We are a toy brand that sells only online, and we need a remote-controlled humanoid toy robot for school-age children.
It is a middle-priced toy, so the cost of every part counts, but it mustn't feel like a throwaway.

1. We expect to sell 200,000 a year, each with its remote.
2. With its arms down, the robot is at most 300 mm tall, 170 mm wide and 120 mm deep, however its legs stand. The remote is at most 170 mm wide. Together, with batteries, they weigh no more than 500 g.
3. On command it goes forward and back, turns on the spot, and looks as though it walks. It crosses 1 m of table in 8 s or less, and stays upright without help.
4. A child can pose the head, arms and hands, and they stay as they are put.
5. It speaks, its face lights up, and it answers a hand held in front of it.
6. The remote gives at least 20 commands, each with one press. It takes ordinary AAA cells behind a cover that needs a tool, and a cell put in backwards does no harm.
7. The robot plays for an hour on a charge. The charging lead that we stock ends in a USB Micro-B plug. The robot mustn't drive off while it is plugged in.
8. It must pass the toy standard EN 71-1: a 90 N pull on head, hand or foot, a 110 N press on the chest, and a 0.34 N m twist at the joints. Children also spread the legs, so allow for 50 N sideways at the ankle.
9. Children will hold it back while it drives. Nothing may burn out.
10. It travels by parcel, fully assembled. Most returns of such toys are for broken limbs and dead electronics, so limbs should give way before they break, and our repair bench should get in with an ordinary cross-head screwdriver.

## Design

**1. Which needs size the robot**

The robot should weigh about 366 g and the remote 85 g. That makes 3.6 N on the feet. The hardest load is the spread leg: 50 N at the ankle, 111 mm below the hip, is 5.5 N m. The hour of play sets the cell, and the parcel and the repair bench decide how the joints and shells close.

**2. Wheels in the feet instead of balancing legs**

True walking means standing on one foot. With a 0.37 kg robot whose feet are 34 mm from its middle, each hip would have to hold 0.37 × 9.81 × 0.034 = 0.12 N m sideways. That takes several geared, position-controlled motors a leg, which a middle-priced toy can't carry. I put a driven wheel in each heel and a free roller under each toe. Four contacts keep it upright, and two motors give forward, back and turning.

**3. Legs that stride without motors**

Rigid legs would be cheapest, but the robot would only slide. Instead, thigh and rear link form a parallelogram, both 51 mm between pivots, so the sole stays level. A rocker in the pelvis sends one thigh back as the other comes forward. Pulsing the wheels in turn makes the stride. A slot round the link's peg stops each hip at ±7°.

At that angle, pushing the feet past each other takes at most 3.6 N × tan 7° / 2 = 0.22 N. At the wheel's 12 mm radius that is 2.6 mN m, against 10 mN m running torque. Stops at ±10° would give a longer stride, but pushing would take 0.32 N there, and the rear tyre would grip with only 0.23 N.

**4. Three gear stages for an axle only 12 mm up**

A size 130 motor lies across each ankle. At 6,000 rpm and 47:1 the 24 mm wheel turns at 128 rpm, which gives 0.16 m/s.

Two stages would need about 8:55 each. At module 0.5 the last gear would have a 13.75 mm pitch radius and dig into the floor, as the axle is only 12 mm up. Stages of 8:28, 9:32 and 9:34 fit in a case of 10.6 mm radius, which clears the floor by 1.4 mm. Gears and case are acetal, and the two middle gears run on 2 mm steel pins.

The motor bridge limits each motor to 0.42 A. With 3.7 V / 0.7 A = 5.3 ohm, a held motor takes 0.42² × 5.3 = 0.9 W.

**5. One axle through both hips**

A separate pin for each leg would sit in 8 mm of pelvis. The 5.5 N m would press its bore with 6 × 5,500 / (5 × 8²) = 103 MPa, far over ABS's yield of about 42. One 5 mm steel axle through both pelvis walls spreads the couple over 30 mm: 183 N a seat, or 9 MPa even if only the straight outer 4 mm of each bore carries it. If the axle alone takes the 5.5 N m, its 12.3 mm³ section sees 450 MPa, where soft steel wire starts to bend. So it is of 23MnB4, tempered to 640 MPa yield like an 8.8 bolt.

A thin rib in each thigh half carries the knee's back wall on up the thigh. In ABS the thigh would still come close to yield, so its halves are of stronger PC/ABS. Both materials are slightly dearer.

**6. Joints that slip before they break**

Neck, shoulders and wrists are flanged stubs trapped between two shells, with a 1.5 mm O-ring squeezed to 1.2 mm for friction. Snap-in balls would be quicker to fit, but a 90 N pull could bring them out again.

An arm of 29 g held level, its middle some 55 mm out, needs 16 mN m. The shoulder should hold about 50, an estimate still to be tested. Shoulders and wrists turn all round, so they have no stop to break. The neck has leads inside, so two lugs stop it at 45° each way.

**7. Cell, chest button and senses**

The robot draws 1.8 W. A 3.7 V, 500 mAh lithium pouch would last 62 minutes when new, with no reserve. Pouches fade to about 80%, and six minutes of held wheels, at 1.1 A instead of 0.5, take 0.06 Ah more. So it must hold (1.8 Wh / 3.7 V + 0.06 Ah) / 0.8 = 0.68 Ah, and I chose one of 700 mAh. It weighs 14 g and is 7 mm thick, where three AAA cells would be over 10 mm. It lies in a closed tray, whose flat lid leaves 0.6 mm for swelling.

Two ribs on that tray stop the chest button after 1.2 mm, before its switch runs out of travel. They touch its skirt over about 11 mm², so 110 N gives 10 MPa.

Two infrared emitters find a hand, and one receiver serves both hands and remote. Black sleeves enclose the emitters, so that their light can't reach the receiver inside the chest. 
While charging, the USB supply switches off all but the charger. Putting only the motor bridges to sleep would stop the robot driving off, but charging ends once the current falls to 30 mA, a tenth of its 0.3 A, and the lamps alone take 40 mA. A pouch kept on charge can catch fire.

**8. A remote with one rubber sheet for 25 keys**

Separate keys would mean 25 loose pieces. One silicone keypad carries them all on flexing webs, with printed carbon contacts that close pads on the board. Ribs stand 0.4 mm over the cell contacts, so only a cell's plus pip reaches them and a reversed cell makes no circuit. The door's screw stays captive.

**9. Leads that are laid, not threaded**

Each motor's pair lies in notches that are open to the seams of trunk, thigh and knee. The lamp's pair runs through the hollow neck. Each job has its own plug type or pin count, so no lead fits a header that would harm it.

**Making, at 200,000 a year**

- Shells and trim: injection moulded ABS, the thigh halves PC/ABS, mostly with 1.5 mm walls and 1° of draft. Edges of deep openings lean 3°, because cavity and core shut on each other there.
- Gears, gear cases, wheels, rollers, links, rocker and shoulder stubs: moulded acetal.
- Visor and lenses: moulded PC. Tyres: moulded TPE. Keypad: pressed silicone.
- Wheel axles: cold headed C10C steel, zinc plated.
- Hip axle: cold headed 23MnB4 steel, tempered and zinc plated.
- Cell contacts: stamped brass. Cell springs: coiled steel.
- Boards: FR4, reflowed.
- Bought: motors, cell, speaker, switch, pins, O-rings and screws. Of the 59 screws, 54 are the same 2.3 × 8 mm.

**Assembly and service**

1. Build the foot drives.
2. Lay pins, roller, drive, outer thigh, link and leads into the outer shin, then close thigh and shin.
3. Press the hip axle into the left pelvis half, add the rocker, close the pelvis, and fit legs, hip screws and thigh panels, each panel with one screw.
4. Build the arms from the fingers up, and the head.
5. Fit button, sensors and cell in the trunk's front, and speaker and main board in its back.
6. Lay in legs, head and arms, plug in the leads and drive six screws.

Removing the trunk's back gives access to the main board, speaker and cell tray. To take off a leg, unplug its motor there, then undo the thigh panel's screw and the hip screw under the panel.

**Check against the brief**

1. Volume: moulds suit it. Cost: not costed; the parts have to be priced before release.
2. Size: met, at 268 × 152 × 101 mm with the legs at full stride, against 300 × 170 × 120; the remote is 150 mm wide, against 170. Mass: 451 g by estimate, against 500; robot and remote are still to be weighed.
3. Speed: 1 m in 6.2 s by calculation with both wheels running steadily, met. Striding with one wheel at a time takes twice as long, about 12.5 s, and misses the 8 s. The buyer has yet to say whether these hold for striding too; if so, the gears must drop to 30:1 or less. Turning and striding: to be tested. With its weight over the trunk's middle and the feet side by side, each tyre carries 0.69 N and grips with about 0.4 N at a friction of 0.6. For turning, the tyres can then give 2 × 0.4 N × 32 mm = 26 mN m, and dragging the rollers sideways takes about 24 at a friction of 0.2, too close to count on while both frictions are guesses. At full stride the rear foot's tyre carries only some 0.48 N and grips with 0.29 N, against a need of up to 0.22 N. That is with the arms down: both held forward shift the weight 2 × 29 × 55 / 366 = 9 mm toward the toes and leave about 0.1 N, so it will slip in that pose. Turning fails there too, with 15 mN m against 30. The feet must therefore move at least 9 mm forward under the trunk, or the weight as far back. Nothing measures the wheels, so timed moves will drift. Standing: to be tested.
4. Holding a pose: to be tested.
5. Voice, lights and hand sensing: provided; sensing range to be tested.
6. Remote: met, with 25 keys, a screwed door and guarded contacts.
7. Run time: to be tested. By calculation a new cell gives 86 minutes, and one that has faded to 80% still gives the hour, with six minutes of held wheels in it. But that needs 0.55 Ah of its 0.56, so the 1.8 W must be confirmed by measurement, and a higher draw needs a larger cell. Micro-B socket and drive lock: met.
8. Pull, press and twist: to be tested. Neck and arms should stay under yield in a brief 90 N pull, but a lasting pull should stay below about 50 N. Neither is shown here: the stresses in their flanges and pivot posts have to be worked out first. The spread leg is the weakest point: the axle sees up to 450 MPa of the 640 at which it yields, and the thigh about what ABS would bear, 42 MPa, where PC/ABS yields at about 50.
9. Held wheels: current limited to 0.42 A a motor; temperature to be tested.
10. Parcel: to be tested. Giving way: met at shoulders and wrists, which slip all round, but missed at the other joints, which move only up to their stops. Slip clutches can't take them further, as shells, links or leads are in the way. Will the buyer accept stops that hold in drop and twist tests instead? Repair: met. The screws of legs and foot drives face the other leg, with no room for a screwdriver, so the legs must come off first. The hip screws that free them lie under the thigh panels, which is why these are screwed on and not cemented, though the screws' heads show.

**Joints that can't give way past their stops**

The model below has nothing that lets these joints give way further. The buyer's answer under 10 decides whether they must, and holds up its release.

design.py (build123d, millimetres) builds the pieces and their assembly, and ends with product, the parts list, where each made piece names the folder of its shop programs. Its other words: bodies: what moves as one, the first standing still; joins: how the copies of a body hold; joints: a tree, each at 0 in the pose drawn; stops: copies that meet at the end of a range; loops: pins that close a linkage; couples: gears, screws, belts and cables; followers: pushed along until they touch; rolls: how it runs on the floor; cables: drawn only; order: each copy with the way it comes from, and how far; show: about six seconds of the product at work; along: threaded on before the wire is fixed; beside: lies by the product; yearly: how many are made in a year; spec: the ratings, loads, sizes and flows of such a product; drives: what moves each axis; tools: tool points with their payload. Part 1 of 4:

FILE: design.py
"""Remote-controlled humanoid toy that glides and strides on wheels in its feet, with its remote.

The limbs are drawn for the robot's left (+x); side 1 is the outer half or the back, side -1 the inner half or the front.
Every shell is an outside less a room: the room holds the hollow and all beyond the seam, less the bosses and ribs.
"""

from functools import cache
from itertools import accumulate
from math import acos, asin, atan2, cos, degrees, hypot, pi, radians, sin, sqrt, tan

from build123d import *


# ---- Mouldings and screws
WALL, RIB, PLAY = 1.5, 1.2, 0.2
ROOT_WALL = 2.3  # where a cap or a hand hangs on its stub
DRAFT, RIB_DRAFT, ROUND_DRAFT, PIN_DRAFT = 1, 0.7, 1.2, 0.6  # of walls, ribs, round bosses and pins
SHUT_DRAFT = 3  # of a deep opening's edges, along which cavity and core shut on each other
CORNER_R, ROOT_R = 0.7, 0.5  # inside corners between walls, and the roots of ribs and bosses
GATE_ROOM = 0.5  # for what is left of a gate in a close seat
SCREW_D, SCREW_LENGTH, SHORT_SCREW, PILOT_D, CLEAR_D = 2.3, 8, 5, 1.9, 2.6
SCREW_NECK = (1.6, 2)  # of the door's captive screw, across and long
POST_D, WELL_D, WELL_BORE, WELL_FLOOR, SPIGOT = 5, 7.4, 5, 1.4, 1.2
PEG_D, PEG_FIT, PRESS = 2.6, -0.08, 0.03  # the trim is cemented on pegs, but the thigh panels are screwed; a pressed pin has a knurl that stands 0.2 over its size
HAT_SUNK, HAT_FLANGE = 1.8, 1.2  # flanges of trim that is trapped in a seam
CORD, SQUEEZED, THIN_CORD, THIN_SQUEEZED = 1.5, 1.2, 1, 0.8  # friction rings
FAR = 300

# ---- The pose
STRIDE, HEAD_TURN = 6.8, 33
ARM_POSE = {"left": (58, 0.5), "right": (0, -4.5)}  # swing forward, lift sideways

# ---- Legs; places are (y, z) with the leg hanging straight
FOOT_X, SPLAY = 34.4, 3.3
HIP, KNEE, HIP_SWING = (-3, 137), (-3, 86), 7
LINK_TOP, LINK_FOOT = (9, 133), (9, 82)
LINK_X, LINK_T, LINK_W, LINK_EYE, LINK_SOCKET = 21, 3.2, 5.5, 4.4, 2
LINK_PEG, LINK_PEG_LENGTH, LINK_CRADLE_Z = 5.4, 8.5, 122
PIVOT_D, PIVOT_BOSS, KNEE_PIN_LENGTH = 3, 6, 28
HIP_AXLE_D, HIP_AXLE_END, HIP_BOSS, HIP_TUBE_X, HIP_SEAT_X, HIP_COLLAR = 5, 33.6, 8, 11, 15, (7, 1.5)  # one axle carries both legs
HIP_SCREW_D, HIP_SCREW_LENGTH, HIP_SCREW_HEAD, HIP_TAP_DEPTH, HIP_DRILL = 2.5, 6, 7.5, 7, (2.05, 8.5)
THIGH_ROWS = [  # z, outer and inner half width, front, back
    (82, 14.1, 16.3, -18, 14), (98, 14.6, 16, -19.5, 16), (114, 13.8, 15.4, -19.5, 18), (130, 11.7, 15, -18.3, 18),
    (140, 10, 15, -16.5, 16), (145, 7.8, 15, -12.5, 9), (147.5, 5, 15, -8, 2)]
THIGH_TOP, THIGH_GUARD, THIGH_CHAMFER = 146.5, 84.5, 3.2
KNEE_R, KNEE_TONGUE, KNEE_BOSS = 8, 8, {1: 17.3, -1: 19}
THIGH_SCREWS = [(-8.5, 116), (-9, 101)]
KNEE_RIB, KNEE_RIB_X = 0.9, {1: 33, -1: 25}  # the motor's leads run between the two ribs' edges
KNEE_RIB_FOOT, KNEE_RIB_HEAD = (3.8, 95.5), {1: (3.8, LINK_CRADLE_Z), -1: (-0.8, 134.5)}
LEAD_X, LEAD_NOTCH, LEAD_NOTCH_R = 21.8, 3.5, 2  # the motor's leads are laid into notches in the seams of thigh and torso, so wide each way
PANEL_ROWS = [  # z, front, back, height above the thigh
    (91.3, -15, 5, 2.2), (97, -15.2, 8, 2.9), (114, -15, 10, 3), (130, -13.4, 9, 2.7), (138, -11, 5.5, 1.9), (141.5, -7.5, 1.5, 1.2)]
PANEL_PEGS, PANEL_SCREW = [(-1, 104), (-1, 126)], (-1, 115)
SHIN_ROWS = [  # z, half width, front, back, half width of the middle facet
    (17, 20.3, -7.3, 33, 8.7), (38, 19, -10.8, 34, 8), (50, 17.6, -13, 31, 7.3), (64, 16.3, -15.6, 25, 6.5), (78, 15.7, -17.8, 20, 5), (96, 15.2, -19.5, 17, 4)]
SHIN_TOP, SHIN_LEDGE, SHIN_STEP = 80, 64, 0.7
SOLE_Z = 2
SOLE_PLAN = [(0, -40), (14.7, -38.9, 3), (23.3, -9, 8), (22.4, 30, 10), (20.6, 47.3, 4), (0, 48.2)]
FOOT_PLANS = {  # the upper at two heights
    5: [(0, -39.3), (14, -38.4, 2.5), (22.9, -8.7, 6), (21.7, 30, 9), (19.8, 46.5, 4), (0, 47.3)],
    33: [(0, -31.6), (8.7, -31, 2.5), (15.8, -11, 6), (18.4, 30, 9), (17.5, 45.6, 4), (0, 46.4)]}
INSTEP, INSTEP_SLOPE = (-22.5, 21.8), 28
INSTEP_OUTLINE = [(-6.3, -8.3, 0.6), (6.3, -8.3, 0.6), (8.2, 6.6, 1), (6.4, 8.4, 1), (-6.4, 8.4, 1), (-8.2, 6.6, 1)]
CUFF_ROWS = [(-3, -15, 32), (4, -14.7, 31.8), (10, -13.6, 31.5), (14, -11.2, 31), (16.6, -6.5, 30)]  # from the seam, front, top
ANKLE_R, ANKLE_BOSS = 13.8, {1: 24, -1: 24.6}
SHIN_SCREWS = [(-31.5, 8.6), (-1, 44), (23, 42)]

# ---- Foot drive; z runs along the shafts from the middle of the foot, x from the axle to the motor
MODULE, SHIFT, BACKLASH, GEAR_W, END_PLAY = 0.5, 0.4, 0.08, 2.2, 0.15
STAGES = [(8, 28), (9, 32), (9, 34)]
LAYERS = [6.9, 9.5, 12.1]
SHAFTS = list(accumulate([0, *(MODULE * sum(s) / 2 for s in STAGES[::-1])]))  # axle, second gear, first gear, motor
RATIO = STAGES[0][1] / STAGES[0][0] * STAGES[1][1] / STAGES[1][0] * STAGES[2][1] / STAGES[2][0]
WHEEL_D, HUB_D, WHEEL_FROM, WHEEL_TO = 24, 19, -7, 2.6
TYRE_ROOM = 1  # inside the heel, for a tyre that grows as it is stretched on
AXLE, DRIVE_TILT, DRIVE_X = (33, WHEEL_D / 2), 28, 34
MOTOR_AT = (AXLE[0] - SHAFTS[3] * cos(radians(DRIVE_TILT)), AXLE[1] + SHAFTS[3] * sin(radians(DRIVE_TILT)))
MOTOR_D, MOTOR_FLATS, MOTOR_LENGTH, MOTOR_FACE, SHAFT_D = 20.1, 15.1, 25, 4.5, 2  # the can of a size 130 motor
MOTOR_NOSE, MOTOR_TAIL, MOTOR_EDGE = (6.15, 1.6), (9.9, 2.5), 0.8  # its bearing bosses and the drawn can's front edge
MOTOR_SHAFT, SHAFT_TIP, SHAFT_ROOM = 38, 9.4, 0.5  # the shaft of an FA-130, how much of it is in front, and the room behind it
PINION_FROM, PINION_CAP = 6.8, 0.8
CASE_R, CASE_FLOOR, CASE_ROOF, CASE_TOP, CASE_BOSS = 10.6, 5.8, 14.7, 16, 17.8
CASE_SCREWS = [(18, 10.4), (18, -10.4)]
AXLE_FROM, AXLE_TO, JOURNAL_D, GEAR_PIN_FROM, GEAR_PIN_LENGTH = -13, 16.4, 3, 4.6, 12
ROLLER_D, ROLLER_W, ROLLER_PIN = 12, 12, 32
ROLLER = (-20.5, ROLLER_D / 2)

# ---- Pelvis
PELVIS_X, PELVIS_FRONT, PELVIS_BACK, PELVIS_BOTTOM, PELVIS_CHAMFER = 19, -16, 16, 123, 5
PELVIS_NECK, PELVIS_FLANGE, PELVIS_OPENING = 9, 14.5, 7
PELVIS_SCREWS = [(-9.5, 143), LINK_TOP]  # the rear one joins the tubes for the links' pegs into one beam
ROCKER_Z, ROCKER_REACH, ROCKER_BALL, ROCKER_PEG = 129, 21.5, 3.6, 4

# ---- Torso; depths are those of the front, and the back has BACK_DEPTH of them
BACK_DEPTH = 0.88
TORSO_BOTTOM, BAND_TOP, BAND_X, BAND_DEPTH = 147.8, 155, 28, 17
CHEST_ROWS = [  # depth; then x and z of the top corner, the shoulder, the armpit and the lower edge; the radius at the armpit
    (-4, 34.9, 223.6, 40.3, 218.1, 44.6, 187.5, 30.2, 162, 4), (9.5, 34.2, 223.3, 39.5, 217.6, 43.8, 187.8, 29.7, 164, 8),
    (13, 33.2, 223.2, 38, 217, 41.6, 188, 28.6, 166.6, 12), (19, 29.5, 223, 33.3, 215.7, 33.4, 188.3, 23.8, 172.4, 19),
    (25, 24, 222.8, 27, 214.3, 23.1, 188.6, 17, 178, 23), (29, 19.5, 222.6, 22, 213.3, 15.6, 188.8, 11.5, 182.5, 22)]
CROWN_AXIS, CROWN_WALL = 70, 1.8
CROWN = [(22.5, 158), (26.2, 176), (27.5, 190), (26, 203), (22.6, 212), (18.2, 218), (12.8, 222), (4, 225.4)]  # depth, z
BELLY_ROWS = [(150, 21.8, 19, 13), (154, 23.6, 21.4, 14.5), (161, 27, 24, 16), (170, 29, 25.5, 16.5), (185, 30, 25.8, 15)]  # z, half width, depth, half width of the front
BELLY_PANEL, BELLY_SUNK = [(11.5, 161, 6), (19, 172, 8), (20, 181)], 0.5
DECK_Z, DECK_X, BIB_Z, BIB_DEPTH = 218.5, 19.5, 208.2, 0.6
POD_X, POD_R, POD_Z = 27.4, 5.2, 217
POD_ROWS = [(-4, 229.4), (3, 228.9), (9, 227.4), (14, 225.2), (19, 222.4)]  # depth, top
LENS_Z, LENS_PITCH, LENS_D, LENS_BAR, LENS_SEAT, LENS_TIP = 188.7, 9, 7.2, 1.6, -23.7, -29.3
VENT_X, VENT_Z, VENT_PITCH, VENT_D = 17.4, 185.1, (1.8, 2.4), 1.1
BUTTON_Z, BUTTON_SIZE, BUTTON_SEAT = 174, (16, 7), -21.3
BUTTON_GAP, BUTTON_TRAVEL, SWITCH_TRAVEL = 0.2, 1.2, 1.3  # the switch closes at 0.6; the button meets its stops before the switch's travel is used up
BUTTON_SKIRT = BUTTON_SEAT + 1.2
BELT_Z, BELT_H, BELT_X, BELT_R, BELT_FRONT, BELT_T, BELT_PEG = 150.3, 7.4, 20.8, 40, -22.5, 3.4, 11
TORSO_SCREWS = [(s * x, z) for x, z in ((17.5, 208), (33, 184), (15, 156.5)) for s in (1, -1)]
SENSOR_Y, SENSOR_SIZE, SENSOR_Z, SENSOR_SCREWS = -15.5, (28, 45), 181.5, [(9, 199.5), (-9, 199.5), (0, 162)]
MAIN_Y, MAIN_SIZE, MAIN_Z, MAIN_SCREWS = 10, (45, 35), 183.5, [(19, 184), (-19, 184)]
BOARD_T, HOOD_PEG = 1.6, 6.2
PLUGS = {"left motor": (18.3, 170.5), "right motor": (-18.3, 170.5), "cell": (16, 197), "speaker": (-18, 197), "lamp": (-10, 197), "sensor": (1, 197)}  # x, z on the main board
SENSOR_PLUG, LAMP_PLUG, PLUG_H, PLUG_PITCH, CELL_PLUG_H, CELL_PLUG_PITCH = (0, 200.5), (0, 246), 4.2, 1.25, 6, 2  # PicoBlade and JST PH headers
LEAD_D = 0.9  # 26 AWG
PORT_Z, PORT_FLOOR, SWITCH_X, USB_X = 172.6, 14.8, -8, 8
SPEAKER_D, SPEAKER_Z, SPEAKER_SEAT, SPEAKER_RIM, SPEAKER_SCREW = 28, 194.5, 17.5, 2, 16.7
CELL_SIZE, CELL_Z, CELL_SEAT, TAPE_T = (42, 25, 7), 177.3, -10, 0.5  # 702540 pouch with its protection board
TRAY_RIM, CELL_LEADS_Z = -1.9, 185  # the flat lid leaves the pouch 0.6 to swell
TRAY_SCREWS = [(25.8, BUTTON_Z), (-25.8, BUTTON_Z)]

# ---- Swivels; no leads pass the shoulders and wrists, so they turn all round and have no stop to break
NECK_R, SHOULDER_R, WRIST_R = 8, 5, 3.5
SWIVEL_FLANGE, SWIVEL_RING, SWIVEL_END = -3.3, -4.5, -6.5
NECK_TURN, LUG_W, LUG_REACH = 45, 3, 13.3  # the neck's two lugs, by their half width

# ---- Head
HEAD_Z, HEAD_R, CHIN_Z, CHIN_R = 241, 27.2, 221, {-1: 18, 1: 16.4}
CHEEK_X, CHEEK_R = 21, 44
EAR_Z, EAR_R, EAR_X = 242, 9, 20
VISOR = [(0, 230.6), (6.6, 234.8), (11.1, 246.5), (13.1, 255), (11.4, 258), (5.5, 255), (4.6, 247.4), (3.6, 238.4), (0, 234.2)]
VISOR_PEGS = [(0, 243), (0, 251)]
HEAD_SCREWS = [(0, 261.5), (8, 228), (-8, 228)]
LAMP_Y, LAMP_SIZE, LAMP_Z, LAMP_SCREWS = -14, (30, 22), 242.5, [(11.6, 235), (-11.6, 235)]

# ---- Arms; each link is drawn about its own joint
SHOULDER_AT, SHOULDER_TILT, LIFT_X, LIFT_RANGE = (42.1, 0, 202.5), 8, 17, (-4.5, 70)
CAP_ROWS = [(-2, 11.2, 11.6), (8, 15.8, 12.2), (16, 17.5, 11.8), (23, 15.6, 10), (27, 12.8, 7.5), (31, 10.8, 4)]  # x, depth, top
CAP_DOME = [(16, -6), (17.6, 8, 40), (18, 19, 14), (14.6, 25.5, 10), (9, 28)]  # radius, x: rounds the two crests
CAP_GAP, CAP_BOTTOM, CAP_X, CAP_MOUTH, CAP_BROW = 0.4, -18, 29.8, 9.3, 24.5
CAP_DOWELS, STUB_KEY, STUB_TURN = [(3.3, -13), (7.6, 9.6)], 11, 45
UPPER_ARM, UPPER_W, UPPER_SCREW = 35, 8.7, (0, -11)
ELBOW_R, ELBOW_BOSS, ELBOW_TONGUE, ELBOW_EDGE, ELBOW_BEND = 7.8, 12, 6, 6.3, 80
FOREARM, FOREARM_TOP = 43, -8.2
FOREARM_ROWS = [  # z, outer and inner half width, depth, the inner facet's width
    (-44.5, 8.4, 8.4, 9.9, 2.2), (-40, 9.9, 9.7, 11, 3.6), (-33, 11.9, 10.2, 11.9, 5), (-25, 13.1, 11.6, 12.5, 5.2),
    (-18, 13.3, 13.1, 12.7, 3.6), (-11.5, 12.4, 12.6, 12.4, 2.8), (-7, 11.2, 11.2, 8, 2.4)]
FOREARM_BEVELS = [(8.4, -FOREARM), (18, 9 - FOREARM), (18, FOREARM_TOP - 6), (8.4, FOREARM_TOP)]  # at the wrist and under the elbow
FOREARM_SCREWS = [(4.5, -15), (6.2, -27)]
HAND_OUTLINE = [(-7, -0.3, 1), (6.6, -0.3, 1), (9, -6.5, 4), (9, -17, 3), (4.5, -23, 3), (-2.2, -21, 3), (-2.6, -14.5, 2), (-7.4, -9, 2)]
THUMB_OUTLINE = [(-2, -5), (-7.4, -5.4, 2), (-10.4, -11.5, 2), (-7.8, -15.3, 1.5), (-2, -12.5)]
THUMB_GROOVES = [(-8.2, -11.2), (-7, -13.2)]
HAND_DEPTH, HAND_SCREW, PLATE_AT = 11.5, (0.3, -7.4), (9, -10)
PLATE_OUTLINE = [(-8, -7.4, 5.5), (8, -7.4, 5.5), (8, 7.4, 5.5), (-8, 7.4, 5.5)]
KNUCKLE, KNUCKLE_D, FINGER_W, FINGER_RANGE = (2, -18.5), 3, 8.6, (-4, 73)

# ---- Remote
REMOTE_AT, REMOTE_TURN, REMOTE_SEAM, REMOTE_TOP = (27.3, -115, 0), 6.7, 7.5, 22.5
REMOTE_ROWS = [  # x, front, back, top, bottom
    (0, -25.5, 21.5, 20.6, 0), (13, -27, 21.5, 20.6, 0), (26, -32.8, 21, 20.5, 0), (41, -35, 17.4, 20.2, 0), (54, -41, 10.5, 19.6, 0),
    (64, -42.2, 2.5, 18.6, 0.1), (70, -39.6, -5, 17.2, 0.6), (73.4, -34.6, -13, 14.3, 2), (74.8, -28.5, -21, 10, 5)]
DISC_Y, DISC_R, DISC_BLEND = -0.6, 29, 2
ROUND_KEYS, ROUND_KEY_D = [(0, -21), (11.6, -14.1), (18.5, -3.7), (22.6, 7.4)], 8
OVAL_KEYS, OVAL_KEY = [(37, 10.6, 5), (36.1, 0.2, -10), (33.2, -11.5, -25), (28.4, -21, -35)], (4.2, 3.3)  # x, y, turn
PAD_AT, PAD_TURN, PAD_PITCH, PAD_KEY_D = (50.6, -9.4), -12, 8.2, 7
ARROW_KEY = [(-2.9, -3.9, 1), (4.6, 0, 1), (-2.9, 3.9, 1)]
KEY_PROUD = 3
SHIELD = [(0, -13.8, 6), (17.6, 8, 4), (13, 18.6, 5), (0, 19.6, 40)]
SHIELD_RIM, SHIELD_PEGS = 3, [(0, -8.9), (11.6, 16), (-11.6, 16)]
REMOTE_V = [(0, 0.6), (5, 4.4), (8.3, 11.6), (3.7, 12), (1.1, 4.3), (0, 3.7)]
REMOTE_VENTS = [(-2.2, 23.8), (2.2, 23.8), (0, 22.2)]
WING_PAD = [(65.8, -7, 1.5), (71.8, -21, 14), (70.8, -33.3, 8), (61, -37.2, 14), (46, -33.2, 2), (50, -28.8, 3), (61, -25, 10)]
WING_PEGS = [(56, -31), (66.3, -20.5)]
REMOTE_SCREWS = [(s * x, y) for x, y in ((45.5, 4.6), (64, -30)) for s in (1, -1)]
REMOTE_BOARD_Z, REMOTE_BOARD_T, KEYPAD_T = 13.4, 1, 1
WEB_REACH, WEB_RISE, WEB_T, KEY_STROKE = 0.85, 0.95, 0.33, 0.9  # the conical web that each key snaps down on
KEY_CONTACT_D, AIR_GROOVE = 2.6, (0.8, 0.3)  # the stub under each key, whose face is printed with conductive carbon, and the vent of its web
REMOTE_BOARD = [(0, -26.8), (13, -23.5), (26, -27), (41, -27), (57, -22), (65.5, -12), (58, 1.5), (52, 6.5), (41, 14.2), (36, 15.8), (30, 16.8), (14, 17.5), (0, 17.5)]
BOARD_PILLARS = [(s * x, y) for x, y in ((33, 8), (40.5, -18.5), (56, -10)) for s in (1, -1)]
AAA_D, AAA_LENGTH, BAY_Y, BAY_X, DOOR_T = 10.3, 44.3, -5, 24, 1.3  # IEC R03 cells
CONTACT_T, CONTACT_W, CONTACT_H, GUARD = 0.3, 5.4, 10, 0.4  # ribs stand GUARD over each contact, so that only a cell's pip reaches it
SPRING_WIRE, SPRING_D, SPRING_COILS, SPRING_FREE = 0.4, 4, 3, 5.2  # within the 4.3 of a cell's minus pole; 2 N on the shortest cell and 4.2 N on the longest
CELL_PITCH, BAY_ROOF, DOOR_SCREW, EMITTER_Y, GLOW_AT = 11, 12, (0, 11.6), 21.4, (0, 8.5)
EMITTER_LEGS = [(1.27, 15.6), (-1.27, 15.6)]
KEYPAD_PINS, V_PEGS = [(s * x, y) for x, y in ((40.5, -18.5), (9, -1)) for s in (1, -1)], [(0, 13.5), (0, -2)]
V_SLOT = 3.2  # one peg locates the shield's lens, and the other lies in a slot of this length


# ================================================================ Shapes that all pieces use
def spot(axis, a, b, h):
    """The point at (a, b) across an axis and at h along it."""
    return Vector({"X": (h, a, b), "Y": (a, h, b), "Z": (a, b, h)}[axis])


def sign(v):
    return 1 if v > 0 else -1


def both_sides(half):
    """An outline that is symmetric about a = 0, from its half."""
    return [*half, *((-p[0], *p[1:]) for p in half[::-1] if p[0])]


def rect(a0, b0, a1, b1, r=0):
    return [(a0, b0, r), (a1, b0, r), (a1, b1, r), (a0, b1, r)]


def normals(points):
    """The inward normal of each edge of an outline."""
    edges = list(zip(points, points[1:] + points[:1]))
    turn = sign(sum(p[0] * q[1] - q[0] * p[1] for p, q in edges))
    return [(turn * (p[1] - q[1]) / (n := hypot(q[0] - p[0], q[1] - p[1])), turn * (q[0] - p[0]) / n) for p, q in edges]


def inset(points, by):
    """An outline of corners (a, b, radius) with its edges moved inward: all alike, or each by its own amount."""
    by, ns, out = by if isinstance(by, list) else [by] * len(points), normals(points), []
    for k, p in enumerate(points):
        (a0, b0), (a1, b1), d0, d1 = ns[k - 1], ns[k], by[k - 1], by[k]
        cross, q = a0 * b1 - a1 * b0, points[(k + 1) % len(points)]
        if abs(cross) < 0.25:
            d0 = d1 = (d0 + d1) / 2
            da, db = (d0 * (a0 + a1) / (1 + a0 * a1 + b0 * b1), d0 * (b0 + b1) / (1 + a0 * a1 + b0 * b1))
        else:
            da, db = (d0 * b1 - d1 * b0) / cross, (a0 * d1 - a1 * d0) / cross
        convex = sign((q[0] - p[0]) * a0 + (q[1] - p[1]) * b0)
        r = p[2] if len(p) > 2 else 0
        out.append((p[0] + da, p[1] + db, r and max(r - convex * min(d0, d1), 0.3)))
    return out


def outline(axis, points, h):
    """The closed wire through corners (a, b, radius), at h along the axis."""
    at, corners = [spot(axis, p[0], p[1], h) for p in points], []
    radii = [p[2] if len(p) > 2 else 0 for p in points]
    for k, p in enumerate(at):
        back, on = at[k - 1] - p, at[(k + 1) % len(at)] - p
        if not radii[k]:
            corners.append((p, None, p))
            continue
        half = radians(back.get_angle(on)) / 2
        reach = min(radii[k] / tan(half), back.length * (0.49 if radii[k - 1] else 0.95), on.length * (0.49 if radii[(k + 1) % len(at)] else 0.95))
        middle = (back.normalized() + on.normalized()).normalized() * reach * tan(half) * (1 / sin(half) - 1)
        corners.append((p + back.normalized() * reach, p + middle, p + on.normalized() * reach))
    edges = []
    for (start, middle, end), following in zip(corners, corners[1:] + corners[:1]):
        if middle is not None:
            edges.append(Edge.make_three_point_arc(start, middle, end))
        edges.append(Edge.make_line(end, following[0]))
    return Wire(edges, sequenced=True)


def prism(axis, points, base, tip, wall=0, past=0, draft=DRAFT, edge=0):
    """An outline drawn from base to tip, narrowing by the draft, with the tip's edge rounded. It runs on past its base; wall gives the room inside it."""
    way, slope = sign(tip - base), tan(radians(draft))
    tip -= way * wall
    solid = Solid.make_loft([outline(axis, inset(points, wall + slope * way * (h - base)), h) for h in (base - way * past, tip)], ruled=True)
    if edge - wall > 0.2:
        solid = solid.fillet(edge - wall, solid.faces().sort_by(Axis((0, 0, 0), spot(axis, 0, 0, way)))[-1].edges())
    return solid


def turned(axis, at, profile):
    """A profile of (radius, h, corner radius) turned about an axis."""
    plane = Plane(spot(axis, *at, 0), spot(axis, 0.8, 0.6, 0), spot(axis, 0, 0, 1))
    return Solid.revolve(plane * Face(outline("Y", profile, 0)), 360, Axis(plane.origin, plane.z_dir))


def rod(axis, at, d, base, tip, draft=0):
    """A round rod, d across at its base; a draft narrows it toward its tip, a negative one widens it."""
    return turned(axis, at, [(0, base), (d / 2, base), (d / 2 - abs(tip - base) * tan(radians(draft)), tip), (0, tip)])


def boss(axis, at, r, base, tip, wall=0, edge=1):
    """A round boss of radius r at its tip, or the room inside it."""
    tip -= sign(tip - base) * wall
    return turned(axis, at, [(0, base), (r - wall + abs(tip - base) * tan(radians(ROUND_DRAFT)), base), (r - wall, tip, max(edge - wall, 0.3)), (0, tip)])


def between(rows, t):
    """The row at t (0 to 1) on smooth curves that pass through the rows and never overshoot them."""
    steps = [hypot(b[0] - a[0], max(abs(v - u) for u, v in zip(a[1:], b[1:]))) for a, b in zip(rows, rows[1:])]
    rates = [[(v - u) / h for u, v in zip(a, b)] for a, b, h in zip(rows, rows[1:], steps)]
    slopes = [rates[0], *([2 * p * q / (p + q) if p * q > 0 else 0 for p, q in zip(a, b)] for a, b in zip(rates, rates[1:])), rates[-1]]
    s, k = t * sum(steps), 0
    while k < len(steps) - 1 and s > steps[k]:
        s, k = s - steps[k], k + 1
    t, h = s / steps[k], steps[k]
    return [(1 + 2 * t) * (1 - t) ** 2 * a + t * (1 - t) ** 2 * h * p + t * t * (3 - 2 * t) * b + t * t * (t - 1) * h * q
            for a, b, p, q in zip(rows[k], rows[k + 1], slopes[k], slopes[k + 1])]


def station(rows, h):
    """The t at which the rows pass h."""
    low, high = 0, 1
    for _ in range(30):
        t = (low + high) / 2
        low, high = (t, high) if (between(rows, t)[0] - h) * (rows[-1][0] - rows[0][0]) < 0 else (low, t)
    return t


def row_at(rows, h):
    return between(rows, station(rows, h))


def sculpt(axis, rows, section, wall=0, count=12):
    """A smooth loft through the outlines that section makes of the rows; wall gives the room inside it."""
    way, wires = sign(rows[-1][0] - rows[0][0]), []
    first, last = (station(rows, rows[0][0] + way * wall), station(rows, rows[-1][0] - way * wall)) if wall > 0 else (0, 1)
    for k in range(count):
        t = first + (last - first) * k / (count - 1)
        row, below, above = (between(rows, t + step) for step in (0, -0.01, 0.01))
        points, a, b = section(*row), section(*below), section(*above)
        moves = [(q[0] - p[0], q[1] - p[1]) for p, q in zip(a, b)]
        slopes = [((m[0] + n[0]) * u + (m[1] + n[1]) * v) / 2 / (above[0] - below[0]) for m, n, (u, v) in zip(moves, moves[1:] + moves[:1], normals(points))]
        wires.append(outline(axis, inset(points, [wall * min(hypot(1, s), 2.2) for s in slopes]), row[0]))
    return Solid.make_loft(wires)


def half_section(points, side, past, middle=0):
    """A half outline that begins and ends on the seam, carried on past the seam and set on its side of the middle."""
    ends = [(-past, p[1] - (q[1] - p[1]) / q[0] * past) for p, q in ((points[0], points[1]), (points[-1], points[-2]))]
    return [(middle + side * p[0], *p[1:]) for p in (ends[0], *points[1:-1], ends[1])]


def swapped(points):
    return [(p[1], p[0], *p[2:]) for p in points]


def beyond(axis, side, seam=0):
    """All that lies on the other side of a seam."""
    return prism(axis, rect(-FAR, -FAR, FAR, FAR), seam, seam - side * FAR, draft=0)


def cut(*shapes, blend=0):
    """blend rounds the edges along which the cut meets what was there."""
    add([solid for shape in shapes for solid in shape.solids()], mode=Mode.SUBTRACT)
    if blend:
        fillet(edges(Select.NEW), blend)


def keep(shape):
    add(shape, mode=Mode.INTERSECT)


def shell(outside, room, mirrored=False):
    with BuildPart() as piece:
        add(outside)
        cut(room)
        if mirrored:
            mirror(about=Plane.YZ, mode=Mode.REPLACE)
    return piece.part


# ---- Features of a room. side: the way from the seat to the wall that carries the feature; root: the radius at that wall
def post(axis, at, seat, side, depth, d=POST_D, root=0):
    """A screw post that ends at the seat, cored to depth."""
    cut(rod(axis, at, d, seat, seat + side * 40, -PIN_DRAFT), blend=root)
    add(turned(axis, at, [(0, seat - side * 0.2), (PILOT_D / 2 + 0.45, seat - side * 0.2), (PILOT_D / 2, seat + side * 0.4), (PILOT_D / 2 - depth * tan(radians(PIN_DRAFT)), seat + side * depth), (0, seat + side * depth)]))


def well(axis, at, seat, side, socket=SPIGOT - 0.3, root=0):
    """The tube of a screw well, with a socket for the post that ends at the seat."""
    mouth = seat - side * socket
    cut(rod(axis, at, WELL_D, mouth, mouth + side * 40, -PIN_DRAFT), blend=root)
    add(turned(axis, at, [(0, mouth - side * 0.2), (POST_D / 2 + 0.3, mouth - side * 0.2), (POST_D / 2 + 0.08, seat), (0, seat)]))
    add(rod(axis, at, CLEAR_D, seat - side * 0.5, seat + side * (WELL_FLOOR + 0.5)))


def well_bore(axis, at, seat, side):
    """What a screw well takes from the outside."""
    return rod(axis, at, WELL_BORE, seat + side * WELL_FLOOR, seat + side * 40, -PIN_DRAFT)


def bearing(axis, at, d, mouth, side, depth, outer, draft=0, root=0):
    """A tube from the wall to its mouth, with a chamfered bore for a pin."""
    cut(rod(axis, at, outer, mouth, mouth + side * 40, -ROUND_DRAFT), blend=root)
    r = d / 2 + depth * tan(radians(draft))
    add(turned(axis, at, [(0, mouth - side * 0.2), (r + 0.5, mouth - side * 0.2), (r, mouth + side * 0.3), (d / 2, mouth + side * depth), (0, mouth + side * depth)]))


def lead_in(axis, at, d, mouth, way, size=0.5):
    """The chamfer at the mouth of a bore that runs on that way."""
    return rod(axis, at, d + 2 * size + 0.4, mouth - way * 0.2, mouth + way * (size + 0.2), 45)


def blade(axis, points, top, side, draft=RIB_DRAFT):
    """A rib whose free edge is at top, thickening toward the wall."""
    return prism(axis, points, top, top + side * 32, draft=-draft)


def notch(axis, points, seam, depth):
    """An opening from the seam to depth."""
    return prism(axis, points, seam, seam + depth, past=2.5)


def deep_notch(axis, points, seam, depth, edge=0):
    """An opening that is as wide as a notch at its floor, and leans out from there for the steel to shut on."""
    flare = abs(depth) * (tan(radians(SHUT_DRAFT)) - tan(radians(DRAFT)))
    return prism(axis, inset(points, -flare), seam, seam + depth, past=2.5, draft=SHUT_DRAFT, edge=edge)


def swivel(r, top):
    """The flanged stub of a swivel about z, whose wall's outer face is at z = 0."""
    under, lean = -WALL - 0.3, 0.08
    return turned("Z", (0, 0), [(0, top), (r, top), (r, under), (r + 2, under - lean), (r + 2, SWIVEL_FLANGE + lean), (r - 1, SWIVEL_FLANGE),
                                (r - 1, SWIVEL_END + 0.5), (r - 1.3, SWIVEL_END + 0.1), (1, SWIVEL_END), (0, SWIVEL_END)])


def swivel_seat(r, place, side):
    """In a room whose seam is the place's y = 0: the bore, and the rib that squeezes the ring."""
    cut(place * blade("Y", rect(-r - 4.2, SWIVEL_END + 0.2, r + 4.2, SWIVEL_FLANGE - 0.45), side * 0.05, side))
    add(place * turned("Z", (0, 0), [(0, 2), (r + 0.1, 2), (r + 0.1, -2.5), (r - 1 + SQUEEZED, -2.5), (r - 1 + SQUEEZED, SWIVEL_RING - 0.85),
                                     (r - 0.9, SWIVEL_RING - 0.9), (r - 0.9, SWIVEL_END - 1), (0, SWIVEL_END - 1)]))


def gabled(points, draft=DRAFT):
    """An outline whose edges across a = 0 are drafted toward both sides."""
    ridges = [[(0, p[1] + sign(p[1]) * abs(p[0]) * tan(radians(draft)))] if p[0] * q[0] < 0 else [] for p, q in zip(points, points[1:] + points[:1])]
    return [corner for p, ridge in zip(points, ridges) for corner in (p, *ridge)]


def hat_seat(points, flange, place, side, draft=DRAFT):
    """In a room whose seam is the place's x = 0: the window and the groove for a flanged trim piece whose face lies at z = 0."""
    low, high, floor = min(p[1] for p in flange) - RIB, max(p[1] for p in flange) + RIB, -HAT_SUNK - HAT_FLANGE
    cut(place * blade("X", rect(low, floor - 1.3, high, 3), side * 0.6, side))
    with BuildPart(mode=Mode.PRIVATE) as groove:
        add(prism("Z", gabled(inset(flange, -0.1)), floor - 1, 0, draft=0))
        keep(prism("X", rect(low, floor - 0.03, high, 0.03 - HAT_SUNK), side * (max(p[0] for p in flange) + 0.2), -side, draft=-RIB_DRAFT))
    add(place * groove.part)
    add(place * prism("Z", gabled(inset(points, -0.1), draft), floor - 2, 3, draft=0))


def dowel(axis, at, side, male):
    """A locating pin across the seam at 0, or its socket."""
    if male:
        cut(turned(axis, at, [(0, -side * 1.8), (0.8, -side * 1.8), (1.1, -side * 1.4), (1.1, side * 0.1), (1.6, side * 0.1), (2, side * 35), (0, side * 35)]))
    else:
        bearing(axis, at, 2.3, side * 0.1, side, 5, 4.2)


def peg(axis, at, root, tip):
    """A peg for a hole of PEG_D."""
    r, way = (PEG_D + PEG_FIT) / 2, sign(tip - root)
    return turned(axis, at, [(0, root), (r, root), (r, tip - way * 0.4), (r - 0.3, tip), (0, tip)])


# ================================================================ Skins: each link's outer shape, or with a wall the hollow in it
def seam(z):
    """The x of the left leg's seam."""
    return FOOT_X - z * tan(radians(SPLAY))


def beyond_leg(side):
    return Pos(FOOT_X, 0, 0) * Rot(0, -SPLAY, 0) * beyond("X", side)


@cache
def thigh_loft(side, wall=0):
    def section(z, outer, inner, front, back):
        w, c = outer if side > 0 else inner, THIGH_CHAMFER
        return half_section([(0, front), (w - c, front + 0.8, 2), (w, front + 0.8 + c, 2), (w, back - 4.5, 4), (w - 4, back - 0.6, 4), (0, back)], side, 5, seam(z))

    return sculpt("Z", THIGH_ROWS, section, wall, 16)


def thigh_skin(side, wall=0):
    (y, z), gap = KNEE, KNEE_R + 0.8
    with BuildPart() as skin:
        add(thigh_loft(side, wall))
        keep(prism("X", [(-26, THIGH_GUARD), (y - gap, THIGH_GUARD, 0.8), (y - gap, z + gap, KNEE_R), (26, z + gap), (26, THIGH_TOP), (-26, THIGH_TOP)],
                   seam(z), seam(z) + side * 30, wall, past=12))
        corner = seam(THIGH_GUARD) + side * (row_at(THIGH_ROWS, THIGH_GUARD)[1 if side > 0 else 2] - THIGH_CHAMFER)
        cut(prism("Y", inset([(corner - side * 2, THIGH_GUARD - 2), (corner + side * 5, THIGH_GUARD + 5), (corner + side * 5, THIGH_GUARD - 2)], -wall), -30, 0, draft=0))
        r = KNEE_R - 0.5
        add(prism("X", [(y - r, z - r, r - 0.3), (y + r, z - r, r - 0.3), (y + r, z + 14), (y - 13, z + 14), (y - 13, z - 0.5), (y - r, z - 0.5)],
                  seam(z), seam(z) + side * KNEE_TONGUE, wall, past=3, edge=wall and wall + CORNER_R))
        if side < 0:  # room for the pelvis
            x, low = PELVIS_X + PLAY, PELVIS_BOTTOM + PELVIS_CHAMFER - 2.8
            cut(prism("Y", inset([(x, 160), (x, low), (x - 14, low - 12), (x - 14, 160)], -wall), -40, 40, draft=0))
            if wall:  # inside
                floor = skin.faces().filter_by(Plane.YZ).sort_by(Axis.Z)[-1]
                fillet(floor.edges().filter_by_position(Axis.Z, low, THIGH_TOP).sort_by(Axis.Y), CORNER_R)
    return skin.part


def instep_place():
    return Pos(seam(INSTEP[1]), *INSTEP) * Rot(INSTEP_SLOPE, 0, 0)


def foot_loft(plans, side, past, wall):
    return Solid.make_loft([outline("Z", inset(half_section(plan, side, past, seam(z)), wall), z) for z, plan in plans.items()], ruled=True)


def shin_skin(side, wall=0):
    def section(z, w, front, back, flat):
        return half_section([(0, front), (flat, front + 0.3, 1), (w - 3.4, front + 5.4, 1.5), (w, front + 12, 3), (w, back - 9, 8), (w - 7, back - 0.6, 8), (0, back)], side, 4.5, seam(z))

    (y, z), r, sole = KNEE, KNEE_R - 0.4, seam(SOLE_Z)
    rise = lambda at: INSTEP[1] + (at - INSTEP[0]) * tan(radians(INSTEP_SLOPE))
    with BuildPart() as band:
        add(foot_loft({0: SOLE_PLAN, 18: SOLE_PLAN}, side, 3, wall))
        keep(prism("X", [(-46, SOLE_Z), (55, SOLE_Z), (55, 15.5), (-9, 13.6), (-46, 9.3)], sole, sole + side * 35, wall, past=8))
        if wall:  # inside
            fillet(band.faces().sort_by(Axis.Z)[0].edges(), CORNER_R)
        if side > 0:  # the step in the toe
            cut(Solid.make_loft([outline("X", inset([(-50, h - 2.4), (-8, 13.9), (-8, 20), (-50, 20)], -wall), sole + u - wall) for u, h in ((4, 11.6), (5.5, 7.3))], ruled=True),
                prism("X", inset([(-50, 4.9), (-8, 13.9), (-8, 20), (-50, 20)], -wall), sole + 5.5 - wall, sole + 30, draft=-DRAFT))
    with BuildPart() as foot:
        add(foot_loft(FOOT_PLANS, side, 3.7, wall))
        low = 3.8 if wall else 5.6
        keep(prism("X", [(-44, low), (52, low), (52, 13), (38, 29.5, 6), (-6, rise(-6)), (-44, rise(-44))], seam(INSTEP[1]), seam(INSTEP[1]) + side * 28, wall, past=8, draft=1.5))
        if not wall:  # the cuff round the shin
            add(sculpt("X", [(seam(top) + side * u, front, top) for u, front, top in CUFF_ROWS], lambda x, front, top: [(front, 25), (-2, 25), (-2, top), (front + 0.6, top, 3.6)], count=7))
    with BuildPart() as skin:
        add(sculpt("Z", SHIN_ROWS, section, wall and wall + 0.3))
        keep(prism("X", [(-28, 0), (45, 0), (45, 74), (21, 76), (16.5, 89, 4), (y + r, 89), (y, z + 2), (y - r, z), (y - r, SHIN_TOP - 3), (-14, SHIN_TOP - 3), (-16, SHIN_TOP), (-28, SHIN_TOP)],
                   seam(z), seam(z) + side * 30, wall, past=12))
        add(boss("X", KNEE, KNEE_R - 0.2, seam(z) + side * 6, seam(z) + side * KNEE_BOSS[side], wall, 2))
        add(foot.part)
        add(band.part)
        add(boss("X", MOTOR_AT, ANKLE_R, seam(MOTOR_AT[1]) - side * 2.2, seam(MOTOR_AT[1]) + side * ANKLE_BOSS[side], wall, 3.5))
    return skin.part


def knee_facets(side):
    """The sunken facets under the knee, with their ledge."""
    def section(z):
        _, w, front, _, flat = row_at(SHIN_ROWS, z)
        return half_section([(0, front + SHIN_STEP), (flat - 0.6, front + SHIN_STEP + 0.3), (w - 2.2, front + 5.9), (w - 2.2, front - 4), (0, front - 4)], side, 6, seam(z))

    x, front = seam(SHIN_LEDGE), row_at(SHIN_ROWS, SHIN_LEDGE)[2]
    with BuildPart() as facets:
        add(Solid.make_loft([outline("Z", section(z), z) for z in (SHIN_LEDGE - 3, SHIN_TOP + 1)], ruled=True))
        keep(prism("X", [(front - 1.5, SHIN_LEDGE - 2), (front + 9, SHIN_LEDGE + 9.5), (front + 9, 90), (-30, 90), (-30, SHIN_LEDGE - 2)], x, x + side * 20, past=9, draft=-DRAFT))
    return facets.part


def pelvis_skin(wall=0):
    top, floor = TORSO_BOTTOM - 0.1, TORSO_BOTTOM + WALL + 0.15
    back = [] if wall else [(PELVIS_NECK, top), (PELVIS_NECK, floor), (PELVIS_FLANGE, floor), (PELVIS_FLANGE, floor + 1.8)]
    corner, edge = (wall + 1, wall + CORNER_R) if wall else (0.5, 0)
    with BuildPart() as skin:
        add(prism("X", [(PELVIS_FRONT, top, corner), (PELVIS_FRONT, PELVIS_BOTTOM, 4), (9, PELVIS_BOTTOM, 4), (PELVIS_BACK, PELVIS_BOTTOM + 8, 4), (PELVIS_BACK, top, corner),
                        *back, *((-a, b) for a, b in back[::-1])], 0, PELVIS_X, wall, past=3, draft=RIB_DRAFT, edge=edge))
        if wall:
            add(prism("X", rect(-PELVIS_OPENING, top - 6, PELVIS_OPENING, floor + 5), 0, PELVIS_X - wall, past=2, draft=SHUT_DRAFT, edge=CORNER_R))
        x, z = PELVIS_X - PELVIS_CHAMFER, PELVIS_BOTTOM
        cut(prism("Y", inset([(x - 3, z - 3), (x + 9, z + 9), (x + 9, z - 3)], -wall), -30, 30, draft=0))
    return skin.part


def depth_of(side):
    return -1 if side < 0 else BACK_DEPTH


@cache
def crown(side, wall=0):
    """The barrel that rounds the chest, or the back."""
    points = [(CROWN_AXIS + abs(depth_of(side)) * d, z) for d, z in CROWN]
    points = [p[:2] for p in inset([(0, CROWN[0][1]), *points, (0, CROWN[-1][1])], wall)[1:-1]]
    with BuildPart() as barrel:
        with BuildSketch(Plane.XZ):
            with BuildLine():
                Spline(points)
                Polyline(points[-1], (0, points[-1][1]), (0, points[0][1]), points[0])
            make_face()
        revolve(axis=Axis.Z)
    return barrel.part.moved(Location((0, -side * CROWN_AXIS, 0), (0, 0, -side * 90)))


def torso_skin(side, wall=0):
    def chest(y, *c):
        return both_sides([(c[0], c[1], 4), (c[2], c[3], 5), (c[4], c[5], c[8]), (c[6], c[7], 3)])

    def belly(z, w, depth, flat):
        depth *= abs(k)
        half = [(0, -w), (7, 0.3 - w, 9), (depth - 2.3, -flat, 3), (depth + 0.4, 0, 70), (depth - 2.3, flat, 3), (7, w - 0.3, 9), (0, w)]
        return swapped(half_section(half, side, 4.5))

    def pod(y, top):
        slim = abs(y) * tan(radians(DRAFT)) * sign(y * side)
        return rect(POD_X - POD_R - 0.2 + slim, POD_Z - POD_R - 0.2 + slim, POD_X + POD_R + 0.2 - slim, top, POD_R - 0.5)

    k, rounded = depth_of(side), wall and side > 0  # the band is rounded inside the back
    with BuildPart() as band:
        add(prism("Y", rect(-BAND_X, TORSO_BOTTOM, BAND_X, BAND_TOP, wall + 1 if rounded else 1.8), 0, k * 30, wall, past=3.3, draft=RIB_DRAFT))
        with BuildPart(mode=Mode.INTERSECT):
            add(prism("Z", rect(-BAND_X - 0.6, -BAND_DEPTH, BAND_X + 0.6, BAND_DEPTH, 4.5), 140, 160, wall, draft=0))
            if side < 0:
                add(belt_seat(wall))
        if rounded:
            fillet(band.faces().sort_by(Axis.Y)[-1].edges().filter_by(lambda edge: edge.length > BAND_X), CORNER_R)
    with BuildPart() as pods:
        add(sculpt("Y", [(k * d, top) for d, top in POD_ROWS], pod, wall, 7))
        if not wall:
            add(turned("Y", (POD_X, POD_Z), [(0, k * 18), (POD_R - 0.7, k * 18), (POD_R - 0.8, k * 20, 0.6), (3.5, k * 20.2), (3.1, k * 21, 0.5), (1.9, k * 21.2), (1.6, k * 22, 0.6), (0, k * 22)]))
        mirror(about=Plane.YZ)
    with BuildPart() as waist:
        add(sculpt("Z", BELLY_ROWS, belly, wall, 9))
        if side < 0:  # the sunken panel round the button, with its sloping rim
            with BuildPart(mode=Mode.SUBTRACT):
                add(prism("Y", inset(both_sides(BELLY_PANEL), -wall), -19.5, -27, past=4, draft=-40))
                cut(sculpt("Z", BELLY_ROWS, belly, wall + BELLY_SUNK, 9))
    with BuildPart() as skin:
        add(sculpt("Y", [(k * r[0], *r[1:]) for r in CHEST_ROWS], chest, wall, 22))
        keep(crown(side, wall and CROWN_WALL))
        add(waist.part)
        add(band.part)
        cut(prism("Y", inset(both_sides([(DECK_X - 0.3, DECK_Z, 1.5), (DECK_X + 7.5, DECK_Z + 16)]), -wall), 0, k * 32, past=6, draft=-RIB_DRAFT))
        add(pods.part)
    return skin.part


def belt_seat(wall=0):
    """The round front of the waist band."""
    with BuildPart() as seat:
        add(rod("Z", (0, BELT_FRONT + BELT_R), 2 * (BELT_R - wall), 139, 161))
        keep(prism("Z", rect(-BELT_X - 3, -40, BELT_X + 3, -10), 138, 162, draft=0))
    return seat.part


@cache
def helmet(side, wall=0):
    """The round of the head, before its cheeks are cut."""
    r, chin = HEAD_R - wall, CHIN_R[side] - 1.2 * wall
    with BuildPart() as ball:
        with BuildSketch(Plane.XZ):
            with BuildLine():
                top = CenterArc((0, HEAD_Z), r, 0, 90)
                jaw = TangentArc((r, HEAD_Z), (chin - 0.9, CHIN_Z - 1), tangent=(0, -1))
                Polyline(jaw @ 1, (0, CHIN_Z - 1), top @ 1)
            make_face()
        revolve(axis=Axis.Z)
    return ball.part.rotate(Axis.Z, -side * 90)


def head_skin(side, wall=0):
    with BuildPart() as skin:
        add(helmet(side, wall))
        for s in (1, -1):
            keep(Pos(s * (CHEEK_X - CHEEK_R), 0, HEAD_Z + 1) * Rot(0, 0, 90 + s * 90) * Solid.make_sphere(CHEEK_R - wall))
        keep(prism("Y", rect(-40, CHIN_Z, 40, 280), 0, side * 40, wall, past=4))
    return skin.part


def cap_skin(side, wall=0):
    def section(x, depth, top):
        bevel = 2.4 + 0.6 * (depth - CAP_ROWS[-1][1])  # a crescent along the lower edge
        return half_section([(0, top), (depth - 1.6, top - 0.7, 7), (depth, -3, 30), (depth - 0.4, CAP_BOTTOM + 0.65 * bevel, 0.8), (depth - 0.4 - bevel, CAP_BOTTOM + 0.25, 0.8), (0, CAP_BOTTOM)], side, 4.5)

    with BuildPart() as skin:
        add(prism("Y", [(-3, 3), (25.6, 3), (24.4, 13, 3), (13, 14.4, 30), (-3, 13.2)], 0, side * 9, wall, past=3.6, edge=2.2))
        keep(turned("X", (0, 0), inset([(0, -6), *CAP_DOME, (0, 28)], [wall] * (len(CAP_DOME) + 1) + [0])))
        add(prism("Y", [(-4, 2), (23.4, 2), (22, 16.4, 4.5), (12, 17.5, 30), (-4, 14.2)], 0, side * 4.6, wall, past=3, edge=2.2))
        add(sculpt("X", CAP_ROWS, section, wall, 9))
        keep(prism("Y", [(CAP_GAP, CAP_BOTTOM - 0.5, 2), (CAP_X + 0.4, CAP_BOTTOM - 0.5, 4), (CAP_X - 5.4, 22), (CAP_GAP, 22)], 0, side * 25, wall, past=6, draft=RIB_DRAFT))
    return skin.part


def upper_arm_skin(side, wall=0):
    w, z = UPPER_W, -UPPER_ARM
    with BuildPart() as skin:
        add(prism("X", [(-w, 14), (w, 14), (w, z + ELBOW_EDGE), (ELBOW_R - 0.4, z), (0.4 - ELBOW_R, z), (-w, z + ELBOW_EDGE)], 0, side * w, wall, past=3.5, edge=0))
        keep(prism("Z", half_section([(0, -12), (w - 4.2, -11.8), (w + 2, -5.6), (w + 2, 5.6), (w - 4.2, 11.8), (0, 12)], side, 5), -50, 20, wall, draft=0))
        keep(prism("Y", [(-w - 0.1, -50), (w + 0.1, -50), (w + 0.1, w, w - 0.4), (-w - 0.1, w, w - 0.4)], -20, 20, wall, draft=0))
        add(boss("X", (0, z), ELBOW_R - 0.2, -side * 8, side * ELBOW_BOSS, wall, 1.4))
    return skin.part


def forearm_skin(side, wall=0):
    def section(z, outer, inner, depth, scoop):
        w, c = (outer, 3) if side > 0 else (inner, scoop)
        return half_section([(0, -depth), (w - c, 0.6 - depth, 1.2), (w, 4 - depth, 1.5), (w, depth - 4, 1.5), (w - c, depth - 0.6, 1.2), (0, depth)], side, 4.5)

    r, heel = ELBOW_R - 0.3, ELBOW_EDGE - 0.05
    with BuildPart() as skin:
        add(sculpt("Z", FOREARM_ROWS, section, wall and wall + 0.02, 14))
        keep(prism("X", both_sides(FOREARM_BEVELS), 0, side * 20, wall, past=7, draft=RIB_DRAFT))
        add(prism("X", [(-r, FOREARM_TOP - 5), (r, FOREARM_TOP - 5), (r, -4), (UPPER_W, 0), (UPPER_W, heel), (4.2, heel), (2, r), (-r, r, r - 0.2)] if not wall else
                  [(-r, FOREARM_TOP - 5), (r, FOREARM_TOP - 5), (r, heel, 2), (-r, heel, r - 2)], 0, side * ELBOW_TONGUE, wall, past=3))
    return skin.part

def hand_skin(side, wall=0):
    with BuildPart() as skin:
        add(prism("Y", HAND_OUTLINE, 0, side * (HAND_DEPTH + 2), wall, past=4.5))
        if side < 0:
            add(prism("Y", THUMB_OUTLINE, 0, side * (HAND_DEPTH - 1.5), wall, past=2.6))
        keep(prism("X", [(-side * 8, 3), (side * 7.4, 3), (side * (HAND_DEPTH + 0.4), -9.5), (side * (HAND_DEPTH - 0.6), -26), (-side * 8, -26)], -20, 20, wall, draft=0))
    return skin.part


@cache
def remote_wings(side, wall=0):
    def section(x, front, back, top, bottom):
        h = top - REMOTE_SEAM if side > 0 else REMOTE_SEAM - bottom
        r, lean = (0.62 * h, 0.1 * h) if side > 0 else (0.5 * h, 0.08 * h)
        return swapped(half_section([(0, front), (h, front + lean, r), (h, back - lean, r), (0, back)], side, 4.5, REMOTE_SEAM))

    return sculpt("X", [*((-r[0], *r[1:]) for r in REMOTE_ROWS[:0:-1]), *REMOTE_ROWS], section, wall, 41)


def remote_skin(side, wall=0):
    with BuildPart() as skin:
        add(remote_wings(side, wall))
        tip, r = (REMOTE_TOP - wall, DISC_R - wall) if side > 0 else (0.3 + wall, DISC_R - wall)
        lean = lambda z: r - 0.06 * side * (z - REMOTE_SEAM)
        low = REMOTE_SEAM - side * 2.5
        add(turned("Z", (0, DISC_Y), [(0, low), (lean(low), low), (lean(tip), tip, (2.4 if side > 0 else 3.2) - wall), (0, tip)]))
        if side > 0 and not wall:  # the disc blends into the wings
            fillet(skin.edges(Select.NEW).filter_by(Plane.XY, reverse=True), DISC_BLEND)
    return skin.part


# ================================================================ Legs
ROCKER_DROP = HIP[1] - ROCKER_Z
PANEL_SEAT = seam(PANEL_SCREW[1]) + row_at(THIGH_ROWS, PANEL_SCREW[1])[1] + 0.1 + RIB  # where the head of the thigh panel's screw lies


def leg_seat(at):
    """Where the post of a leg screw ends."""
    return seam(at[1]) - SPIGOT


def stop_slot():
    """The curved slot round the link's peg; its ends stop the hip."""
    reach, middle = hypot(LINK_TOP[0] - HIP[0], LINK_TOP[1] - HIP[1]), degrees(atan2(LINK_TOP[1] - HIP[1], LINK_TOP[0] - HIP[0]))
    swing = HIP_SWING - degrees(0.15 / reach)
    with BuildPart() as slot:
        with BuildSketch(Plane.YZ.offset(PELVIS_X - 1)):
            with BuildLine():
                arc = CenterArc(HIP, reach, middle - swing, 2 * swing)
            SlotArc(arc, LINK_PEG + 0.3)
        extrude(amount=4)
    return slot.part


def link_cradle():
    """The forked rib on which the link lies in the open thigh; its horns leave room for the link's travel."""
    floor, horn, z = LINK_X + LINK_T + PLAY, LINK_X + 1.8, LINK_CRADLE_Z
    front, back = LINK_TOP[0] - LINK_W / 2 - 1.2, LINK_TOP[0] + LINK_W / 2 + 0.8
    with BuildPart() as cradle:
        add(blade("X", rect(front - 1.8, z - RIB / 2, back + 1.8, z + RIB / 2), horn, 1))
        cut(prism("Z", [(floor, front), (floor, back), (horn - 1, back + 1), (horn - 1, front - 1)], z - 2, z + 2, draft=0))
    return cradle.part


def knee_rib(side):
    """The rib that carries the back wall of the knee's tongue on up the thigh, to the link's cradle or to the hip's tube."""
    (y0, z0), (y1, z1), half = KNEE_RIB_FOOT, KNEE_RIB_HEAD[side], KNEE_RIB / 2
    return blade("X", [(y0 - half, z0), (y0 + half, z0), (y1 + half, z1), (y1 - half, z1)], KNEE_RIB_X[side], side)


def link_gap(front, low, back):
    """The link's way out of the thigh and into the shin, from the seam inward."""
    return deep_notch("X", rect(front, low, back, KNEE[1] + 12.5), seam(KNEE[1]), LINK_X - 0.4 - seam(KNEE[1]))


@cache
def thigh_half(side):
    socket = rect(HIP[0] - ROCKER_BALL / 2 - 0.1, ROCKER_Z - 2.5, HIP[0] + ROCKER_BALL / 2 + 0.1, ROCKER_Z + 2.5, 0.6)
    with BuildPart() as outside:
        add(thigh_skin(side))
        if side > 0:
            cut(rod("X", HIP, HIP_SCREW_HEAD + 0.4, HIP_AXLE_END - PLAY, 45, -ROUND_DRAFT), rod("X", PANEL_SCREW, PILOT_D, PANEL_SEAT, PANEL_SEAT - SCREW_LENGTH - 0.5, PIN_DRAFT))
        else:
            cut(*(well_bore("X", at, leg_seat(at), side) for at in THIGH_SCREWS))
            cut(lead_in("X", HIP, HIP_AXLE_D + 0.15, PELVIS_X + PLAY, 1), prism("X", inset(socket, -1.2), PELVIS_X, PELVIS_X + 1.6, draft=40))
    with BuildPart() as room:
        add(beyond_leg(side))
        add(thigh_skin(side, WALL))
        add(notch("X", rect(KNEE[0] - 2, KNEE[1] - 9, KNEE[0] + 4, KNEE[1] - 4.2), seam(KNEE[1] - 7), side * 2))  # the motor's leads
        add(deep_notch("X", rect(HIP[0] - LEAD_NOTCH, THIGH_TOP - 4, HIP[0] + LEAD_NOTCH, THIGH_TOP + 3), seam(THIGH_TOP), 2 if side > 0 else LEAD_X - 1 - seam(THIGH_TOP), LEAD_NOTCH_R * (side < 0)))
        bearing("X", KNEE, PIVOT_D + 0.15, seam(KNEE[1]) + side * 0.4, side, 9, PIVOT_BOSS, PIN_DRAFT, ROOT_R)
        bearing("X", HIP, HIP_AXLE_D + 0.15, seam(HIP[1]) + side * 0.1, side, 8, HIP_SCREW_HEAD + 2.8 if side > 0 else HIP_BOSS, PIN_DRAFT, ROOT_R * (side < 0))
        for at in THIGH_SCREWS:
            if side > 0:
                post("X", at, leg_seat(at), side, row_at(THIGH_ROWS, at[1])[1] - 0.5)
            else:
                well("X", at, leg_seat(at), side, root=ROOT_R)
        if side > 0:
            for at in PANEL_PEGS:
                bearing("X", at, PEG_D, seam(at[1]) + row_at(THIGH_ROWS, at[1])[1] - 3, side, 4, POST_D)
            cut(link_cradle(), rod("X", PANEL_SCREW, POST_D, PANEL_SEAT - SCREW_LENGTH - 1.6, 60, -ROUND_DRAFT))
        else:
            cut(blade("X", inset(socket, [-1.1, -1.1, -2.6, -1.1]), ROCKER_REACH + 1, side))
            add(prism("X", socket, ROCKER_REACH + 2, PELVIS_X - 1, draft=0))
            add(stop_slot())
            add(link_gap(LINK_TOP[0] - 4.2, KNEE[1] + 7, LINK_TOP[0] + 3.8))
        cut(knee_rib(side))
    return outside.part, room.part


def make_left_thigh_outer():
    return shell(*thigh_half(1))


def make_left_thigh_inner():
    return shell(*thigh_half(-1))


def make_right_thigh_outer():
    return shell(*thigh_half(1), mirrored=True)


def make_right_thigh_inner():
    return shell(*thigh_half(-1), mirrored=True)


@cache
def thigh_panel():
    def section(z, front, back, height):
        x = seam(z) + row_at(THIGH_ROWS, z)[1]
        return [(x - 6, front - 0.2), (x + 0.7, front), (x + height, front + 1.6, 1.2), (x + height + 0.3, (front + back) / 2, 40), (x + height, back - 1.6, 1.2), (x + 0.7, back), (x - 6, back + 0.2)]

    (y, z), gap = KNEE, KNEE_R + 0.8
    with BuildPart() as outside:
        add(sculpt("Z", PANEL_ROWS, section, count=10))
        cut(prism("X", [(y - gap, 80), (y - gap, z + gap, KNEE_R), (26, z + gap), (26, 80)], 30, 50, draft=-DRAFT), rod("X", PANEL_SCREW, WELL_BORE, PANEL_SEAT, 60, -PIN_DRAFT))
    with BuildPart() as room:
        add(beyond("X", 1, 29))
        add(thigh_loft(1, -0.1))
        for at in PANEL_PEGS:
            x = seam(at[1]) + row_at(THIGH_ROWS, at[1])[1]
            cut(peg("X", at, x + 1, x - 3.2))
        add(rod("X", PANEL_SCREW, CLEAR_D, PANEL_SEAT - 3, PANEL_SEAT + 1))
    return outside.part, room.part


def make_left_thigh_panel():
    return shell(*thigh_panel())


def make_right_thigh_panel():
    return shell(*thigh_panel(), mirrored=True)


def link_core():
    return rod("Z", (0, 0), 2.6, -1, LINK_T + LINK_PEG_LENGTH - 3.5, PIN_DRAFT)
